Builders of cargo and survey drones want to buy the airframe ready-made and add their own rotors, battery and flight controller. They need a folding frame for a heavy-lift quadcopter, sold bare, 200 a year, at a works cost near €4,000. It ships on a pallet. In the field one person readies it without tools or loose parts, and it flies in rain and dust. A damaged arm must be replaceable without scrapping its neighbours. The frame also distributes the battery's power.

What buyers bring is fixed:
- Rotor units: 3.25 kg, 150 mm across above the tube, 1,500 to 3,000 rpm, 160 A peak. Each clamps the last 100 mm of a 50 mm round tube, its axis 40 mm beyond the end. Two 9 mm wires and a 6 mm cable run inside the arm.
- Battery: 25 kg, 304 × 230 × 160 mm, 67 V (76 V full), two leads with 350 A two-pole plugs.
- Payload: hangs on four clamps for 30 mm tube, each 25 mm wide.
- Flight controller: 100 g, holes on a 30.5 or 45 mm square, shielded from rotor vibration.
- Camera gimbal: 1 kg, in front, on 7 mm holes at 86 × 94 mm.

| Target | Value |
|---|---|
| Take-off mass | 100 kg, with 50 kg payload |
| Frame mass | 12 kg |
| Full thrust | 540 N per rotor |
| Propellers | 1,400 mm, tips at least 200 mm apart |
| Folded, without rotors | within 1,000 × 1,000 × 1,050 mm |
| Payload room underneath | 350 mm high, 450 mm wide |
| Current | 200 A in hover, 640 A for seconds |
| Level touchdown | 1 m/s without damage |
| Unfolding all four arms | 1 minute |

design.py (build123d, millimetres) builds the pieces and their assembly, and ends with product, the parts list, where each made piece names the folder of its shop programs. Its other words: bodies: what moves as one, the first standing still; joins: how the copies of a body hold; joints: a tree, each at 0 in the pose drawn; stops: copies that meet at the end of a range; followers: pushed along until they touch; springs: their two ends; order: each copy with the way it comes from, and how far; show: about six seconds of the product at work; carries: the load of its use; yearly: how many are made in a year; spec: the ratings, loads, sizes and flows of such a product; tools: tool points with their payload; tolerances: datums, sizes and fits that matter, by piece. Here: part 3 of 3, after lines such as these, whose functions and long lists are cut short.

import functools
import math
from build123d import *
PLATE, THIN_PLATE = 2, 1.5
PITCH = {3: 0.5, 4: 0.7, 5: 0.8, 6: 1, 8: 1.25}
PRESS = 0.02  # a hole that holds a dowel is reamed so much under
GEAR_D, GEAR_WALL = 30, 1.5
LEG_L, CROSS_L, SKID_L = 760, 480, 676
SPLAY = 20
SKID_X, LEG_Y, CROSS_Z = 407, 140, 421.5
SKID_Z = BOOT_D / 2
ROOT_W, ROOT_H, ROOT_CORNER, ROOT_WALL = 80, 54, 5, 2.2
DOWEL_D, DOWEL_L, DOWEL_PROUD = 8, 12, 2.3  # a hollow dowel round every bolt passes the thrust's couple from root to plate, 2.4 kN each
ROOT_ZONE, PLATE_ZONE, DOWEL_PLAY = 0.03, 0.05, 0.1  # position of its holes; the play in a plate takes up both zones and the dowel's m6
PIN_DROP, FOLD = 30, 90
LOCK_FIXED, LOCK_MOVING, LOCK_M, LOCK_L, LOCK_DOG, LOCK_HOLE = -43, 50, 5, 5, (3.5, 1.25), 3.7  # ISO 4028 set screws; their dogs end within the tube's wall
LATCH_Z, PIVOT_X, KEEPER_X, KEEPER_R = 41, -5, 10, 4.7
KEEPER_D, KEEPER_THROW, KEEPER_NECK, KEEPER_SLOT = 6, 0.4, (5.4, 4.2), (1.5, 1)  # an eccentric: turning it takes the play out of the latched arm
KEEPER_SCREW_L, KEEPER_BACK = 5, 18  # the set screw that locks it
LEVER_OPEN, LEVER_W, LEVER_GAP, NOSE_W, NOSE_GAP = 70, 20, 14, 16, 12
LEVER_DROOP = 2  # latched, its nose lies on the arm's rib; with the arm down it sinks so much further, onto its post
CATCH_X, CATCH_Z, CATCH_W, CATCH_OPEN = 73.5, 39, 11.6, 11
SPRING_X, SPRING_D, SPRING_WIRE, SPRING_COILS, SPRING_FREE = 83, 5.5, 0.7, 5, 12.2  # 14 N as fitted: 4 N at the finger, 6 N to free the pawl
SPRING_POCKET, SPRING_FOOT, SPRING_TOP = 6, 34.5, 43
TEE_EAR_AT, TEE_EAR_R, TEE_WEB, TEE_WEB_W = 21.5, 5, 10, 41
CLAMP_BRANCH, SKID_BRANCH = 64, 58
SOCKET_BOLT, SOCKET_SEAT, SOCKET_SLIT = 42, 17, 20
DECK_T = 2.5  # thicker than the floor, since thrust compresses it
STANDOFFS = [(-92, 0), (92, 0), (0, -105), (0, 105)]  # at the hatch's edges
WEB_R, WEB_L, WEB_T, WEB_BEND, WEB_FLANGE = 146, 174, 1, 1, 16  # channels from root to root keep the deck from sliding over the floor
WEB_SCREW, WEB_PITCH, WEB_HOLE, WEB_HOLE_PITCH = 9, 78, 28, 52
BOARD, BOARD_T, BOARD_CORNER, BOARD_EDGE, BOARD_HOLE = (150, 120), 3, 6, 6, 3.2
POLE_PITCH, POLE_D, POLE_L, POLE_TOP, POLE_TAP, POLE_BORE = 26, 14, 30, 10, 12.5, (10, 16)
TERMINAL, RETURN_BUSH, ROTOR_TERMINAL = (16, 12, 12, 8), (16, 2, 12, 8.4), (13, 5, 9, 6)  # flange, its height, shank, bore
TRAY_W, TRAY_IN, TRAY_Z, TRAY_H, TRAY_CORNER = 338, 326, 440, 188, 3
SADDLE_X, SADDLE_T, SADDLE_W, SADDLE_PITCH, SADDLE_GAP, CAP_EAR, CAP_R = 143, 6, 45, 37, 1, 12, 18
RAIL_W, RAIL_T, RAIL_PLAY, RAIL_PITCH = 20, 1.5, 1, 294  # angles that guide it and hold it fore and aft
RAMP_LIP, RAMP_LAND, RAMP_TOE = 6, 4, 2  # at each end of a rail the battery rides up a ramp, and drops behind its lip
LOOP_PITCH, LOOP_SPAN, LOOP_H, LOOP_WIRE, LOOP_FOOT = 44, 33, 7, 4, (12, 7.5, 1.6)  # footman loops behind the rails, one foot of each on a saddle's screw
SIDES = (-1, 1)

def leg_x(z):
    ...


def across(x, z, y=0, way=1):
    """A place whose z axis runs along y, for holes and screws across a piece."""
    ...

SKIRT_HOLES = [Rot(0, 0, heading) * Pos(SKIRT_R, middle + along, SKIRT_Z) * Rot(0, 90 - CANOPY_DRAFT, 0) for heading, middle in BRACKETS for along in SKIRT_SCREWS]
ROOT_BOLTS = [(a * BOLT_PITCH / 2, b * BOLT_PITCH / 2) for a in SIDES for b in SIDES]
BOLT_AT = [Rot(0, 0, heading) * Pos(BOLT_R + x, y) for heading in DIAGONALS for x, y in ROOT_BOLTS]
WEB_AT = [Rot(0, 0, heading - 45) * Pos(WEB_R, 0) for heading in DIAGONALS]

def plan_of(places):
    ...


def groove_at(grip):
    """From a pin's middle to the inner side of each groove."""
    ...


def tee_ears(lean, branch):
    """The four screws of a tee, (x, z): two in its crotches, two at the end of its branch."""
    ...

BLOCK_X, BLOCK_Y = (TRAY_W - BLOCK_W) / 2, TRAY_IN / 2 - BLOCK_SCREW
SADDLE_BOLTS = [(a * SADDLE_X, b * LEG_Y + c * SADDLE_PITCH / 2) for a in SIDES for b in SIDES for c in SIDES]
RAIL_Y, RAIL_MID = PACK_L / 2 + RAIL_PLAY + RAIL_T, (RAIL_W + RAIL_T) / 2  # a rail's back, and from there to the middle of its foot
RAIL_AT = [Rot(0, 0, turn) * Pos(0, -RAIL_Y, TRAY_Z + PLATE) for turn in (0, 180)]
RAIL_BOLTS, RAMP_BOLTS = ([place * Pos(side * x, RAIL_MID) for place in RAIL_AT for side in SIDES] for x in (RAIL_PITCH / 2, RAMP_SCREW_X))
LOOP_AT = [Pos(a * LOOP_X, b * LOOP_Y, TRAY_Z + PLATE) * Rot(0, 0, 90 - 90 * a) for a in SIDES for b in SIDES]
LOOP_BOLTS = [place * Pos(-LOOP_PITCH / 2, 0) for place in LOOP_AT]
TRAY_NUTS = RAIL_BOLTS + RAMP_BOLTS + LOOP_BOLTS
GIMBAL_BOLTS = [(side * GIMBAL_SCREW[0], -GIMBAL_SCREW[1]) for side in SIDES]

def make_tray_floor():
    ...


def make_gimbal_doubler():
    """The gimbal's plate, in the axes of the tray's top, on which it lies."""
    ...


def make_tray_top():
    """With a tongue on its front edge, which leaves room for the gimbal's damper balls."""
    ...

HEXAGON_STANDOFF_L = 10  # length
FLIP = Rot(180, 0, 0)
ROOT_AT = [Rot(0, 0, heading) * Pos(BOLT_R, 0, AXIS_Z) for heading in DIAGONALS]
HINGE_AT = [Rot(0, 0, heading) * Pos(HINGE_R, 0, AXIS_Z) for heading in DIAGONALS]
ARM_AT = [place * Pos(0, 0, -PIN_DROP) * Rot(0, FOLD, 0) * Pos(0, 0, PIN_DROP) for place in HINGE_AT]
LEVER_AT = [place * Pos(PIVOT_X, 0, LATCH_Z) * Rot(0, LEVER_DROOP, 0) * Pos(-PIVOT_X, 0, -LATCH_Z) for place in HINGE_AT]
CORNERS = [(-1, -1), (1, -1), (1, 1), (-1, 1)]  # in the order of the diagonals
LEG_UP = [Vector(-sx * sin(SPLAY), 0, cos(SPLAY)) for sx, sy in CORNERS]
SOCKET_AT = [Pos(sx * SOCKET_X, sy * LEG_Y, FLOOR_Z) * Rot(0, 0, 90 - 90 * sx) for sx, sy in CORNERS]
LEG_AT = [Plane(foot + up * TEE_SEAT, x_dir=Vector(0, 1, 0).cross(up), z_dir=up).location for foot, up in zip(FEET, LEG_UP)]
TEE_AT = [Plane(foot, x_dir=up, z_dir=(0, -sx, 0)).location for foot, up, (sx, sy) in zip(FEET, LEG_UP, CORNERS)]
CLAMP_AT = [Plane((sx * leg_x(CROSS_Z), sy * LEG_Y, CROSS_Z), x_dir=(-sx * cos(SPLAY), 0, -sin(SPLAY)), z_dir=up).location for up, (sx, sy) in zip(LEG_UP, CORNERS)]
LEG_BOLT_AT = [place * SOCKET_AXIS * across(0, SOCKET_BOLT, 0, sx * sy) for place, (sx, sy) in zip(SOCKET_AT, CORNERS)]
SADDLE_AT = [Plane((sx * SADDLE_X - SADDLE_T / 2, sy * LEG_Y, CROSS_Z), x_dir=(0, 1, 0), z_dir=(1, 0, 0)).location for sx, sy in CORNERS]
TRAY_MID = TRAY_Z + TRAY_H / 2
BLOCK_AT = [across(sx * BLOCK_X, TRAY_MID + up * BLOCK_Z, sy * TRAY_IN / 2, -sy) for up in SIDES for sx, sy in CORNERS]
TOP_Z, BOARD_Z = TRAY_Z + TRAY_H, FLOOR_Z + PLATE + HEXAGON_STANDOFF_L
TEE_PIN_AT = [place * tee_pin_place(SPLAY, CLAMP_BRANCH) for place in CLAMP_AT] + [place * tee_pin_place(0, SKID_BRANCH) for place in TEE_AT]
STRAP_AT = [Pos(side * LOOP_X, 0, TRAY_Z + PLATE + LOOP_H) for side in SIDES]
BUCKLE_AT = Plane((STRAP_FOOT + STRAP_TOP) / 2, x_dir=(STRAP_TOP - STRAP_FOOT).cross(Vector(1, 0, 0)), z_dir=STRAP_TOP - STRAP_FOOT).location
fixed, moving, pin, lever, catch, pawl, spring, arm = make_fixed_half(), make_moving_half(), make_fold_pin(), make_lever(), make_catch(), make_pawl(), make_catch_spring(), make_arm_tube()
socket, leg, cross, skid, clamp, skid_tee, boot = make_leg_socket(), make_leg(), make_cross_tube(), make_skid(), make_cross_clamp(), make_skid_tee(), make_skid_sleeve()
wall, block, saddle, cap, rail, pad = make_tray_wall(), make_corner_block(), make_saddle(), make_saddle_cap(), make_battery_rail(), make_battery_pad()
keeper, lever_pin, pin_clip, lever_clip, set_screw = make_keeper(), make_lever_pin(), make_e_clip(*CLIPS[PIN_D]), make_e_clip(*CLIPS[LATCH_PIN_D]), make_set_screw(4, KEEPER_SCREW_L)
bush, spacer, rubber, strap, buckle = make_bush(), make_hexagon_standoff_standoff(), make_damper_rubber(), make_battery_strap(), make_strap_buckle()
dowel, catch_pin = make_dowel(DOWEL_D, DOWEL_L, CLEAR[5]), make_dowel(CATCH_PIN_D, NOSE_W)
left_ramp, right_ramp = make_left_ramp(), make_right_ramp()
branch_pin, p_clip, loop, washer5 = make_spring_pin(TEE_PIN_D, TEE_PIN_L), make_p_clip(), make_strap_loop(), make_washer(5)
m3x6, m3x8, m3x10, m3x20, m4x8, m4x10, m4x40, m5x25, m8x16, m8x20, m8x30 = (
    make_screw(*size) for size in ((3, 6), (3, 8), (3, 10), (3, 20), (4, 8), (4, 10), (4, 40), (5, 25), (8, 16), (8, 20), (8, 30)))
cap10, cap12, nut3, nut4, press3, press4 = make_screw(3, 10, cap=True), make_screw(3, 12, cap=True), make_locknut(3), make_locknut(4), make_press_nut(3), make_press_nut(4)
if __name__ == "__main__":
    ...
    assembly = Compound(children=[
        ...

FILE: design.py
        *[place * across(KEEPER_X, LATCH_Z) * keeper for place in ARM_AT],  # Keeper
        *[place * Pos(KEEPER_X + KEEPER_NECK[0] / 2 + KEEPER_SCREW_L, 0, LATCH_Z) * Rot(0, 90, 0) * set_screw for place in ARM_AT],  # Keeper screw
        *[place * across(PIVOT_X, LATCH_Z) * lever_pin for place in HINGE_AT],  # Lever pin
        *[place * across(PIVOT_X, LATCH_Z, side * groove_at(LEVER_W), side) * Rot(0, 0, 90 * side) * lever_clip for place in HINGE_AT for side in SIDES],  # Lever pin clip
        *[place * lever for place in LEVER_AT],  # Lever
        *[place * catch for place in LEVER_AT],  # Catch
        *[place * pawl for place in LEVER_AT],  # Pawl

        *[place * across(CATCH_X, CATCH_Z, -NOSE_W / 2) * catch_pin for place in LEVER_AT],  # Catch pin
        *[place * Pos(SPRING_X, 0, SPRING_FOOT) * spring for place in LEVER_AT],  # Catch spring
        *[place * socket for place in SOCKET_AT],  # Leg socket
        *[place * leg for place in LEG_AT],  # Leg
        *[place * Pos(0, 0, SOCKET_SEAT) * m4x40 for place in LEG_BOLT_AT],  # Leg bolt
        *[place * FLIP * Pos(0, 0, SOCKET_SEAT) * nut4 for place in LEG_BOLT_AT],  # Leg nut
        *[place * clamp for place in CLAMP_AT],  # Cross clamp
        *[place * across(x, z, TEE_WEB / 2) * cap10 for place in CLAMP_AT for x, z in tee_ears(SPLAY, CLAMP_BRANCH)],  # Clamp screw
        *[Pos(-CROSS_L / 2, side * LEG_Y, CROSS_Z) * Rot(0, 90, 0) * cross for side in SIDES],  # Cross tube
        *[place * skid_tee for place in TEE_AT],  # Skid tee
        *[place * across(x, z, TEE_WEB / 2) * cap10 for place in TEE_AT for x, z in tee_ears(0, SKID_BRANCH)],  # Tee screw
        *[place * branch_pin for place in TEE_PIN_AT],  # Tee pin
        *[across(side * SKID_X, SKID_Z, -SKID_L / 2) * skid for side in SIDES],  # Skid
        *[across(sx * SKID_X, SKID_Z, sy * SKID_L / 2, -sy) * boot for sx, sy in CORNERS],  # Skid sleeve
        Pos(0, 0, TRAY_Z) * make_tray_floor(),  # Tray floor-1
        Pos(0, 0, TOP_Z - PLATE) * make_tray_top(),  # Tray top-1
        Pos(0, 0, TOP_Z) * make_gimbal_doubler(),  # Gimbal doubler-1
        *[Pos(x, y, TOP_Z + THIN_PLATE) * m3x6 for x, y in GIMBAL_BOLTS],  # Gimbal screw
        *[Pos(x, y, TOP_Z - PLATE) * FLIP * press3 for x, y in GIMBAL_BOLTS],  # Gimbal nut
        *[Rot(0, 0, turn) * Pos(0, -TRAY_IN / 2, TRAY_MID) * Rot(90, 0, 0) * wall for turn in (0, 180)],  # Tray wall
        *[place * block for place in BLOCK_AT],  # Corner block
        *[place * Pos(0, 0, -THIN_PLATE) * FLIP * m3x10 for place in BLOCK_AT],  # Wall screw
        *[Pos(sx * BLOCK_X, sy * BLOCK_Y, TRAY_MID) * turn * Pos(0, 0, TRAY_H / 2) * m3x10 for turn in (FLIP, Pos()) for sx, sy in CORNERS],  # Panel screw
        *[place * saddle for place in SADDLE_AT],  # Saddle
        *[place * cap for place in SADDLE_AT],  # Saddle cap
        *[Pos(x, y, CROSS_Z - SADDLE_GAP / 2 - CAP_EAR) * FLIP * m3x20 for x, y in SADDLE_BOLTS],  # Saddle screw
        *[Pos(x, y, TRAY_Z + PLATE + (LOOP_FOOT[2] if abs(y) < LEG_Y else 0)) * m3x8 for x, y in SADDLE_BOLTS],  # Tray screw
        *[place * rail for place in RAIL_AT],  # Battery rail
        *[place * Pos(0, 0, RAIL_T) * m3x6 for place in RAIL_BOLTS],  # Rail screw
        *[place * Pos(0, 0, -PLATE) * FLIP * press3 for place in TRAY_NUTS],  # Press nut
        *[place * Pos(0, RAIL_MID, RAIL_T) * pad for place in RAIL_AT],  # Battery pad
        *[place * left_ramp for place in RAIL_AT],  # Left ramp
        *[place * right_ramp for place in RAIL_AT],  # Right ramp
        *[place * Pos(0, 0, RAMP_TOE) * m3x6 for place in RAMP_BOLTS],  # Ramp screw
        *[place * loop for place in LOOP_AT],  # Strap loop
        *[place * Pos(0, 0, LOOP_FOOT[2]) * m3x6 for place in LOOP_BOLTS],  # Loop screw
        *[place * strap for place in STRAP_AT],  # Battery strap
        *[place * BUCKLE_AT * buckle for place in STRAP_AT],  # Strap buckle
    ])


# ================================================================ product
CARBON, ANODISED = "#3d3d40 paint", "#333336 anodised"
AL6061, AL7075, PIN_STEEL, NYLON = "aluminium 6061-T6", "aluminium 7075-T6", ("stainless steel 420", "stainless steel"), ("PA12", "black plastic")
MADE = {  # the foundry delivers the roots heat-treated to T6 and crack-tested
    "Canopy": ("ASA", "#39393b plastic"), "Floor plate": (AL7075, CARBON), "Deck": (AL7075, CARBON), "Avionics plate": (AL6061, CARBON),
    "Skirt bracket": (AL6061, ANODISED), "Standoff": (AL6061, "#b0201c anodised"), "Root": ("aluminium A356", CARBON), "Root insert": (AL6061, ANODISED),
    "Port gasket": ("foam", "black rubber"), "Distribution board": ("FR4", "green"), "Fixed half": (AL7075, ANODISED), "Moving half": (AL7075, ANODISED),
    "Arm tube": (AL7075, CARBON), "Shear web": ("aluminium 5052-H32", ANODISED), "Fold pin": PIN_STEEL, "Lever": (AL7075, ANODISED),
    "Catch": (AL7075, ANODISED), "Catch spring": ("stainless steel 304", "stainless steel"), "Leg socket": (AL6061, ANODISED), "Leg": (AL7075, CARBON),
    "Cross clamp": (AL6061, ANODISED), "Cross tube": (AL7075, CARBON), "Skid tee": (AL6061, ANODISED), "Skid": (AL7075, CARBON),
    "Skid sleeve": ("rubber EPDM", "black rubber"), "Tray floor": (AL7075, CARBON), "Tray top": (AL7075, CARBON), "Tray wall": (AL6061, CARBON),
    "Corner block": (AL6061, ANODISED), "Saddle": (AL6061, ANODISED), "Saddle cap": (AL6061, ANODISED), "Battery pad": ("PA6", "black plastic"),
    "Lever pin": PIN_STEEL, "Keeper": PIN_STEEL, "Gimbal doubler": (AL7075, CARBON), "Pawl": (AL7075, ANODISED), "Battery rail": (AL6061, ANODISED), "Fuse post": ("copper", "tin"),
    "Fold buffer": ("TPU", "black rubber"), "Fixed liner": NYLON, "Moving liner": NYLON, "Left ramp": NYLON, "Right ramp": NYLON}
# Screws without a locknut or lock washer take medium threadlocker; those of the canopy, which it would craze, have a nylon patch.
BLACK_FASTENERS = {
    "Canopy screw": "ISO7380 M3x10", "Canopy washer": "ISO7089 M3", "Leg bolt": "ISO7380 M4x40", "Leg nut": "ISO10511 M4", "Clamp screw": "ISO4762 M3x10", "Tee screw": "ISO4762 M3x10",
    "Wall screw": "ISO7380 M3x10", "Panel screw": "ISO7380 M3x10", "Saddle screw": "ISO7380 M3x20", "Tray screw": "ISO7380 M3x8", "Rail screw": "ISO7380 M3x6",
    "Ramp screw": "ISO7380 M3x6", "Loop screw": "ISO7380 M3x6", "Gimbal screw": "ISO7380 M3x6"}
BRIGHT_FASTENERS = {
    "Bracket screw": "ISO7380 M3x8", "Standoff screw": "ISO7380 M4x10", "Deck screw": "ISO7380 M5x25", "Socket screw": "ISO7380 M5x25", "Board screw": "ISO7380 M3x6",
    "Web screw": "ISO7380 M4x8", "Web nut": "CLINCH M4", "Pinch screw": "ISO4762 M3x12", "Fold pin clip": "DIN6799 6", "Lever pin clip": "DIN6799 4", "Keeper screw": "ISO4026 M4x5",
    "Catch pin": "ISO2338 3x16", "Terminal screw": "ISO7380 M8x16", "Post screw": "ISO7380 M8x30", "Press nut": "CLINCH M3", "Plug screw": "ISO7380 M3x10", "Plug nut": "ISO10511 M3",
    "Return screw": "ISO7380 M8x20", "Clip screw": "ISO7380 M4x8", "Clip nut": "CLINCH M4", "Gimbal nut": "CLINCH M3"}
SOCKET = "keyed anti-spark panel socket, 2 finger-proof poles of 10 mm with M8 threads, 100 V 350 A"
STRAP = "two-piece cam-buckle strap 25 x 700 with sewn end loops, 1.5 kN"
BLACKENED, TINNED = "#2a2a2c blackened", {"material": "copper, tinned", "finish": "tin"}


def inside_thread(size, first, last):
    return {"male": False, "d": size, "pitch": PITCH[size], "from": [0, 0, first], "to": [0, 0, last]}


UNITS = {
    "Bush": {"bought": "flanged composite bush 8 x 10 x 9.5, flange 15", "material": "mild steel strip with sintered bronze and PTFE lining", "finish": "tin-plated steel", "grams": 2.75},
    "Root dowel": {"bought": "hollow dowel 8 m6 x 5.5 x 12, hardened", "material": "stainless steel 420", "finish": "stainless steel", "grams": 2.45},
    "Deck washer": {"bought": "large washer ISO 7093 M5, 5.3 x 15 x 1", "material": "stainless steel 304", "finish": "stainless steel", "grams": 1.2},
    "Lock screw": {"bought": "set screw with short dog point, ISO 4028 M5 x 5", "material": "stainless steel 304", "finish": BLACKENED, "grams": 0.5,
                   "threads": [{"male": True, "d": LOCK_M, "pitch": PITCH[LOCK_M], "from": [0, 0, LOCK_L - LOCK_DOG[1]], "to": [0, 0, 0]}]},
    "Lead clip": {"bought": "nylon P-clip 20 mm, band 12 wide, M4", "material": "PA6", "finish": "black plastic", "grams": 1.9},
    "Tee pin": {"bought": "slotted spring pin ISO 8752 3 x 35", "material": "stainless spring steel 301", "finish": BLACKENED, "grams": 1.2, "flexible": True},
    "Damper rubber": {"bought": "hollow damper ball 14 x 12 for 7 mm holes, 0.3 N/mm", "material": "silicone, 30 shore a", "finish": "black rubber", "grams": 0.9, "flexible": True},
    "Board spacer": {"bought": "hexagon standoff M3 x 10, female-female, 5.5 across flats, brass", "material": "brass", "finish": "brass", "grams": 1.7,
                     "threads": [inside_thread(3, 0, HEXAGON_STANDOFF_L)]},
    "Battery plug": {"bought": SOCKET, "material": "PA6", "finish": "black plastic", "grams": 21},
    "Plug pole": {"bought": SOCKET, "material": "copper, silver-plated", "finish": "silver", "grams": 25, "threads": [inside_thread(8, 0, -POLE_TAP)]},
    "Main fuse": {"bought": "bolt-down fuse, MEGA pattern, M8, 120 V 300 A", "material": "tinned copper in a PPA housing", "finish": "black plastic", "grams": 20},
    "Power terminal": {"bought": "solder-in board terminal M8, 16 x 12, 350 A", "grams": 17.8, "threads": [inside_thread(8, TERMINAL[1], -BOARD_T)], **TINNED},
    "Return bush": {"bought": "solder-in board terminal, hole 8.4, 16 x 2, shank 12 x 4, 350 A", "grams": 4.6, **TINNED},
    "Rotor terminal": {"bought": "solder-in board terminal M6, 13 x 5, 180 A", "grams": 5.6, "threads": [inside_thread(6, ROTOR_TERMINAL[1], -BOARD_T)], **TINNED},
    "Terminal washer": {"bought": "copper washer 8.2 x 14 x 1", "grams": 0.9, **TINNED},
    "Lock washer": {"bought": "spring lock washer M8, DIN 127 B, 8.1 x 14.8 x 2", "material": "zinc steel", "finish": "zinc steel", "grams": 1.6},
    "Battery strap": {"bought": STRAP, "material": "nylon webbing", "finish": "black fabric", "grams": 24, "flexible": True},
    "Strap loop": {"bought": "footman loop for 25 mm webbing, 4 mm wire, holes 3.4 at 44", "material": "stainless steel 304", "finish": BLACKENED, "grams": 5.7},
    "Strap buckle": {"bought": STRAP, "material": "aluminium", "finish": ANODISED, "grams": 19}}

ARMS, POSTS = (1, 2, 3, 4), len(STANDOFFS)
UP, DOWN = (0, 0, 1), (0, 0, -1)


def copies(name, first, count=1):
    return [f"{name}-{k}" for k in range(first, first + count)]


def share(name, k, count):
    """The k-th set of so many copies."""
    return copies(name, (k - 1) * count + 1, count)


def point(place, *local):
    return [round(v, 3) for v in (place * Pos(*local)).position]


def way(place, *local):
    return [round(v, 5) for v in (place * Pos(*local)).position - place.position]


def put(names, direction, travel=40):
    return {"put": [names] if isinstance(names, str) else names, "from": list(direction), "travel": travel}


def clamp_steps(half, place):
    """The screws that fix a tube in one of the eight hinge halves."""
    return [*(put(screw, way(place, 0, side, 0), 15) for screw, side in zip(share("Lock screw", half, 2), SIDES)), put(share("Pinch screw", half, 2), way(place, 0, 1, 0))]


def root_steps(k):
    dowels = share("Root dowel", k, 8)
    return [{"group": f"root {k}", "steps": [{"put": [f"Root-{k}"]}, put(f"Root insert-{k}", way(ROOT_AT[k - 1], -1, 0, 0), 80),
                                             put(dowels[:4], DOWN), put(dowels[4:], UP), put(f"Port gasket-{k}", UP, 60)]},
            put(f"@root {k}", UP, 70), put(f"Leg socket-{k}", DOWN), put(share("Socket screw", k, 4), DOWN, 70)]


def web_steps(k):
    """Its nuts go in through the open side, and are pressed into the flanges."""
    out = Vector(way(WEB_AT[k - 1], WEB_FLANGE, 0, 0))
    nuts = [{"put": share("Web nut", n, 3), "path": [[0, 0, lift], list(out)]} for n, lift in ((k, 10), (k + 4, -10))]
    return [{"group": f"web {k}", "steps": [{"put": [f"Shear web-{k}"]}, *nuts]}, put(f"@web {k}", UP, 70), put(share("Web screw", k, 3), DOWN)]


def arm_steps(k):
    hinge, arm = HINGE_AT[k - 1], ARM_AT[k - 1]
    out, side, other = way(hinge, 1, 0, 0), way(hinge, 0, 1, 0), way(hinge, 0, -1, 0)
    bushes, under = share("Bush", k, 2), way(LEVER_AT[k - 1], 0, 0, -1)
    return [{"group": f"hinge {k}", "steps": [{"put": [f"Fixed half-{k}"]}, put(f"Fixed liner-{k}", way(hinge, -1, 0, 0), 80), put(f"Fold buffer-{k}", out, 15)]},
            put(f"@hinge {k}", out, 80), *clamp_steps(k, hinge),
            {"group": f"arm {k}", "steps": [{"put": [f"Moving half-{k}"]}, put(bushes[0], other), put([bushes[1], f"Keeper-{k}"], side), put(f"Keeper screw-{k}", DOWN, 70),
                                            put(f"Moving liner-{k}", DOWN, 80), put(f"Arm tube-{k}", DOWN, 80), *clamp_steps(k + 4, arm)]},
            put(f"@arm {k}", out), put(f"Fold pin-{k}", side, 70), put(share("Fold pin clip", k, 2), DOWN, 15),
            {"group": f"lever {k}", "steps": [{"put": [f"Lever-{k}"]}, *(put(f"{name}-{k}", under) for name in ("Catch", "Catch spring", "Pawl")), put(f"Catch pin-{k}", side)]},
            put(f"@lever {k}", UP), put(f"Lever pin-{k}", side), put(share("Lever pin clip", k, 2), UP, 15)]


def leg_steps(k, travel):
    bolt = LEG_BOLT_AT[k - 1]
    return [put(f"Leg-{k}", -LEG_UP[k - 1], travel), put(f"Leg bolt-{k}", way(bolt, 0, 0, 1), 50), put(f"Leg nut-{k}", way(bolt, 0, 0, -1), 15)]


def cross_group(n, left, right):
    return {"group": f"cross {n}", "steps": [{"put": [f"Cross tube-{n}"]}, put(f"Cross clamp-{left}", (-1, 0, 0), 60), put(f"Cross clamp-{right}", (1, 0, 0), 60)]}


def skid_steps(n, front, rear):
    across_tees = way(TEE_AT[front - 1], 0, 1, 0)
    return [{"group": f"skid {n}", "steps": [{"put": [f"Skid-{n}"]}, put(f"Skid tee-{front}", (0, -1, 0), 240), put(f"Skid tee-{rear}", (0, 1, 0), 240),
                                             put(f"Skid sleeve-{front}", (0, -1, 0), 100), put(f"Skid sleeve-{rear}", (0, 1, 0), 100)]},
            put(f"@skid {n}", -LEG_UP[front - 1], 50), put([f"Tee pin-{front + 4}", f"Tee pin-{rear + 4}"], across_tees, 45),
            put(share("Tee screw", front, 4) + share("Tee screw", rear, 4), across_tees)]


ORDER = [
    {"put": ["Floor plate-1"]}, put(copies("Clip nut", 1, 4), DOWN), put(copies("Lead clip", 1, 4), UP), put(copies("Clip screw", 1, 4), UP),
    put(copies("Skirt bracket", 1, 4) + copies("Standoff", 1, POSTS) + copies("Board spacer", 1, 4), UP),
    put(copies("Bracket screw", 1, 8) + copies("Standoff screw", 1, POSTS) + copies("Board screw", 1, 4), DOWN),
    *[put([f"Battery plug-{k}", *share("Plug pole", k, 2)], DOWN) for k in (1, 2)], put(copies("Plug screw", 1, 4), DOWN), put(copies("Plug nut", 1, 4), UP),
    {"group": "board", "steps": [{"put": ["Distribution board-1"]}, put(copies("Power terminal", 1, 2) + copies("Rotor terminal", 1, 8), UP), put(copies("Return bush", 1, 2), DOWN)]},
    put("@board", UP), put(copies("Board screw", 5, 4), UP),
    *[put(copies(name, 1, count), UP) for name, count in (("Fuse post", 2), ("Main fuse", 2), ("Terminal washer", 6), ("Lock washer", 6), ("Return screw", 2), ("Terminal screw", 2), ("Post screw", 2))],
    *[step for k in ARMS for step in root_steps(k)], *[step for k in ARMS for step in web_steps(k)],
    {"group": "deck", "steps": [{"put": ["Deck-1"]}, put(copies("Damper rubber", 1, 4), UP)]},
    put("@deck", UP), put(copies("Deck washer", 1, 16), UP),
    put(copies("Deck screw", 1, 16) + copies("Standoff screw", POSTS + 1, POSTS) + copies("Web screw", 13, 12), UP), put("Avionics plate-1", UP),
    # The tray is built on the bench and clamped to its cross tubes. It slides up the left legs; the right legs then pass through their clamps, and only then are the clamps pinned.
    cross_group(1, 1, 2), cross_group(2, 4, 3),
    {"group": "tray top", "steps": [{"put": ["Tray top-1"]}, put(copies("Gimbal nut", 1, 2) + copies("Corner block", 5, 4), DOWN), put("Gimbal doubler-1", UP),
                                    put(copies("Gimbal screw", 1, 2) + copies("Panel screw", 5, 4), UP)]},
    {"group": "tray", "steps": [{"put": ["Tray floor-1"]}, put(copies("Press nut", 1, len(TRAY_NUTS)) + copies("Saddle", 1, 4), DOWN),
                                put(copies("Corner block", 1, 4) + copies("Battery rail", 1, 2), UP), put(copies("Strap loop", 1, 4), UP),
                                {"put": copies("Battery strap", 1, 2), "in_place": "threaded"}, put(copies("Strap buckle", 1, 2), (0, 1, 0)),
                                put(copies("Tray screw", 1, 8) + copies("Loop screw", 1, 4) + copies("Rail screw", 1, 4), UP),
                                put(copies("Battery pad", 1, 2) + copies("Left ramp", 1, 2) + copies("Right ramp", 1, 2), UP), put(copies("Ramp screw", 1, 4), UP),
                                put(copies("Panel screw", 1, 4), DOWN), put("Tray wall-1", (0, -1, 0)), put("Tray wall-2", (0, 1, 0)), put("@tray top", UP),
                                put(copies("Wall screw", 1, 2) + copies("Wall screw", 5, 2), (0, -1, 0)), put(copies("Wall screw", 3, 2) + copies("Wall screw", 7, 2), (0, 1, 0)),
                                put("@cross 1", DOWN, 70), put("@cross 2", DOWN, 70), put(copies("Saddle cap", 1, 4), DOWN), put(copies("Saddle screw", 1, 8), DOWN)]},
    *leg_steps(1, 60), *leg_steps(4, 60), put("@tray", -LEG_UP[0], 680), *leg_steps(2, 420), *leg_steps(3, 420),
    *[put([f"Tee pin-{k}", *share("Clamp screw", k, 4)], way(CLAMP_AT[k - 1], 0, 1, 0), 45) for k in ARMS], *skid_steps(1, 1, 4), *skid_steps(2, 2, 3),
    *[step for k in ARMS for step in arm_steps(k)],
    put("Canopy-1", UP, 160), *[put(f"Canopy {name}-{k}", way(place, 0, 0, 1)) for k, place in enumerate(SKIRT_HOLES, 1) for name in ("washer", "screw")]]


LEVER_SWING = LEVER_DROOP + LEVER_OPEN


def joints(k):
    """An arm is lifted and lowered by hand. In flight, thrust presses the halves' faces together; on the ground the lever holds it up."""
    hinge = HINGE_AT[k - 1]
    axis = way(hinge, 0, -1, 0)  # positive lifts what lies outward of it
    return [{"name": f"fold {k}", "type": "hinge", "on": "frame", "moves": f"arm {k}", "at": point(hinge, 0, 0, -PIN_DROP), "axis": axis, "range": [0, FOLD],
             "after": {f"lever {k}": LEVER_SWING}, "holds_by": [f"Lever-{k}", f"Keeper-{k}"]},
            {"name": f"lever {k}", "type": "hinge", "on": "frame", "moves": f"lever {k}", "at": point(hinge, PIVOT_X, 0, LATCH_Z), "axis": axis, "range": [0, LEVER_SWING], "holds_by": "hand"},
            *({"name": f"{name} {k}", "type": "hinge", "on": f"lever {k}", "moves": f"{name} {k}", "at": point(LEVER_AT[k - 1], CATCH_X, 0, CATCH_Z), "axis": axis, "range": [0, CATCH_OPEN]}
              for name in ("catch", "pawl"))]


def joins(k):
    """Root, hinge halves and tube come apart. The thrust's moment passes by the seats' length from tube to hinge to root, and by dowels and bolts, as 9.4 kN, into each plate.
    Of what carries it, only the insert is bonded, to root and dowels, with structural epoxy on faces that are masked from the coat, etched and primed; waxed screws keep its threads clear."""
    pairs = {"glue": [(f"Root insert-{k}", f"Root-{k}"), (f"Port gasket-{k}", f"Root-{k}"), (f"Fold buffer-{k}", f"Fixed half-{k}"),
                      (f"Fixed liner-{k}", f"Fixed half-{k}"), (f"Moving liner-{k}", f"Moving half-{k}"), *((dowel, f"Root insert-{k}") for dowel in share("Root dowel", k, 8))],
             "press": [*((bush, f"Moving half-{k}") for bush in share("Bush", k, 2)), (f"Catch pin-{k}", f"Lever-{k}"), *((dowel, f"Root-{k}") for dowel in share("Root dowel", k, 8)),
                       (f"Clip nut-{k}", "Floor plate-1"), (f"Tee pin-{k}", f"Cross clamp-{k}"), (f"Tee pin-{k + 4}", f"Skid tee-{k}"),
                       (f"Skid sleeve-{k}", f"Skid-{1 + (k in (2, 3))}"), *((nut, "Tray floor-1") for nut in share("Press nut", k, 3)),
                       *((nut, f"Shear web-{k}") for n in (k, k + 4) for nut in share("Web nut", n, 3))],
             "snap": [(f"Damper rubber-{k}", plate) for plate in ("Deck-1", "Avionics plate-1")],
             "clamp": [(f"Fixed half-{k}", f"Root-{k}"), (f"Moving half-{k}", f"Arm tube-{k}"), (f"Leg socket-{k}", f"Leg-{k}"), (f"Cross clamp-{k}", f"Leg-{k}"),
                       (f"Cross clamp-{k}", f"Cross tube-{1 + (k > 2)}"), (f"Skid tee-{k}", f"Leg-{k}"), (f"Skid tee-{k}", f"Skid-{1 + (k in (2, 3))}"),
                       (f"Saddle cap-{k}", f"Cross tube-{1 + (k > 2)}")]}
    return [[a, b, how] for how in pairs for a, b in pairs[how]]


def dowel_holes(points, d, zone, seat, levels):
    """For a drawing: the holes lie in their zones, from the face that seats, from the first of them and from the one that is furthest from it."""
    holes = [[round(x, 3), round(y, 3), z] for z in levels for x, y in points]
    return {"datums": [seat, holes[0], max(holes[:len(points)], key=lambda hole: math.dist(hole, holes[0]))],
            "features": [{"at": hole, "d": d, "size": "H7", "position": zone} for hole in holes]}


def all_four(**angles):
    return {f"{joint} {k}": angle for joint, angle in angles.items() for k in ARMS}


PAYLOAD_KG, BATTERY_KG, VOLTS, THRUST = 50, 25, 67, 540  # 100 kg at take-off; a rotor's full thrust, in newtons, is 2.2 times its share
ROTOR_REACH = 680  # from the hinge's faces to a rotor's axis
PAYLOAD_X = (TRAY_W / 2 + leg_x(CROSS_Z) - CLAMP_BRANCH) / 2  # the buyer's payload hangs on four clamps for 30 mm tube, on the bare lengths between tray and cross clamps

product = {
    "name": "Heavy-lift folding quadcopter frame",
    "yearly": 200,
    "pieces": {**{name: {"folder": name.lower().replace(" ", "_"), "material": material, "finish": finish} for name, (material, finish) in MADE.items()},
               **{name: {"bought": size, "material": "stainless steel 304", "finish": BLACKENED} for name, size in BLACK_FASTENERS.items()},
               **{name: {"bought": size, "finish": "stainless steel"} for name, size in BRIGHT_FASTENERS.items()}, **UNITS},
    "bodies": {"frame": ["Floor plate-1"],
               **{f"arm {k}": [f"Moving half-{k}", f"Arm tube-{k}", f"Moving liner-{k}", f"Keeper-{k}", f"Keeper screw-{k}",
                               *share("Bush", k, 2), *share("Lock screw", k + 4, 2), *share("Pinch screw", k + 4, 2)] for k in ARMS},
               **{f"lever {k}": [f"Lever-{k}", f"Catch spring-{k}", f"Catch pin-{k}"] for k in ARMS},
               **{f"catch {k}": [f"Catch-{k}"] for k in ARMS}, **{f"pawl {k}": [f"Pawl-{k}"] for k in ARMS}},
    "joins": [*(join for k in ARMS for join in joins(k)), ["Gimbal doubler-1", "Tray top-1", "glue"], *([nut, "Tray top-1", "press"] for nut in copies("Gimbal nut", 1, 2)),
              *(join for k in (1, 2) for join in ([f"Battery pad-{k}", f"Battery rail-{k}", "glue"], *([f"Battery strap-{k}", loop, "linked"] for loop in share("Strap loop", k, 2)))),
              *([terminal, "Distribution board-1", "solder"] for terminal in copies("Power terminal", 1, 2) + copies("Return bush", 1, 2) + copies("Rotor terminal", 1, 8))],
    "joints": [joint for k in ARMS for joint in joints(k)],
    "followers": [{"joint": f"pawl {k}", "between": [f"Pawl-{k}", f"Catch-{k}"], "toward": -1} for k in ARMS],
    "stops": [{"joint": f"{joint} {k}", "at": angle, "between": [f"{a}-{k}", f"{b}-{k}"]} for k in ARMS
              for joint, angles, a, b in (("fold", [0], "Moving half", "Fold buffer"), ("fold", [FOLD], "Moving half", "Fixed half"),
                                          ("lever", [0, LEVER_SWING], "Lever", "Fixed half"), ("catch", [0, CATCH_OPEN], "Catch", "Lever")) for angle in angles],
    "springs": [{"copy": f"Catch spring-{k}", "from": [f"pawl {k}", point(place, SPRING_X, 0, SPRING_FOOT)], "to": [f"lever {k}", point(place, SPRING_X, 0, SPRING_TOP)]} for k, place in zip(ARMS, LEVER_AT)],
    # One rail: a lithium pack of 18 cells with its own protection and switch, in the tray; 67 V (76 V full), 200 A in hover, 640 A for seconds.
    # The pack's two leads plug from below into two keyed sockets of 350 A in the floor, which are the isolator; each takes half of the current, 320 A at most.
    # Each minus pole is bolted to the board, and each plus pole by way of a 300 A fuse; either feed alone carries a hover.
    # The board bears 640 A. It gives each root a pair of M6 terminals of 180 A for 160 A, and the avionics a fused plug. Neither pole touches the frame.
    # The frame is sold bare, and has no cable: rotor units, battery and flight controller are the buyer's, and come with their leads.
    "order": ORDER,
    "tolerances": {**{plate: dowel_holes(plan_of(BOLT_AT), DOWEL_D + DOWEL_PLAY, PLATE_ZONE, (WEB_R, WEB_PITCH / 2, seat), [thick / 2])
                      for plate, seat, thick in (("Floor plate", PLATE, PLATE), ("Deck", 0, DECK_T))},
                   "Root": dowel_holes(ROOT_BOLTS, DOWEL_D - PRESS, ROOT_ZONE, (0, 0, -ROOT_H / 2), [side * (ROOT_H - ROOT_WALL) / 2 for side in SIDES])},
    "show": [{"move": all_four(catch=CATCH_OPEN), "seconds": 0.4}, {"move": all_four(lever=LEVER_SWING), "seconds": 0.8}, {"move": all_four(fold=FOLD), "seconds": 2.8},
             {"move": all_four(lever=LEVER_DROOP), "seconds": 1.2}, {"move": all_four(catch=0), "seconds": 0.8}],
    "tools": [{"on": f"Cross tube-{1 + (sy > 0)}", "at": [sx * PAYLOAD_X, sy * LEG_Y, CROSS_Z - GEAR_D / 2], "payload_kg": PAYLOAD_KG / 4} for sx, sy in CORNERS],
    "carries": [{"on": ["Cross tube-1", "Cross tube-2"], "newtons": 10 * PAYLOAD_KG}, {"on": ["Battery pad-1", "Battery pad-2"], "newtons": 10 * BATTERY_KG}],
    "spec": {"grams": 12000,
             "volts": VOLTS, "loads": [{"on": "Fixed half-1", "newtons": THRUST, "way": UP, "at": point(HINGE_AT[0], ROTOR_REACH, 0, 0)}]},
}
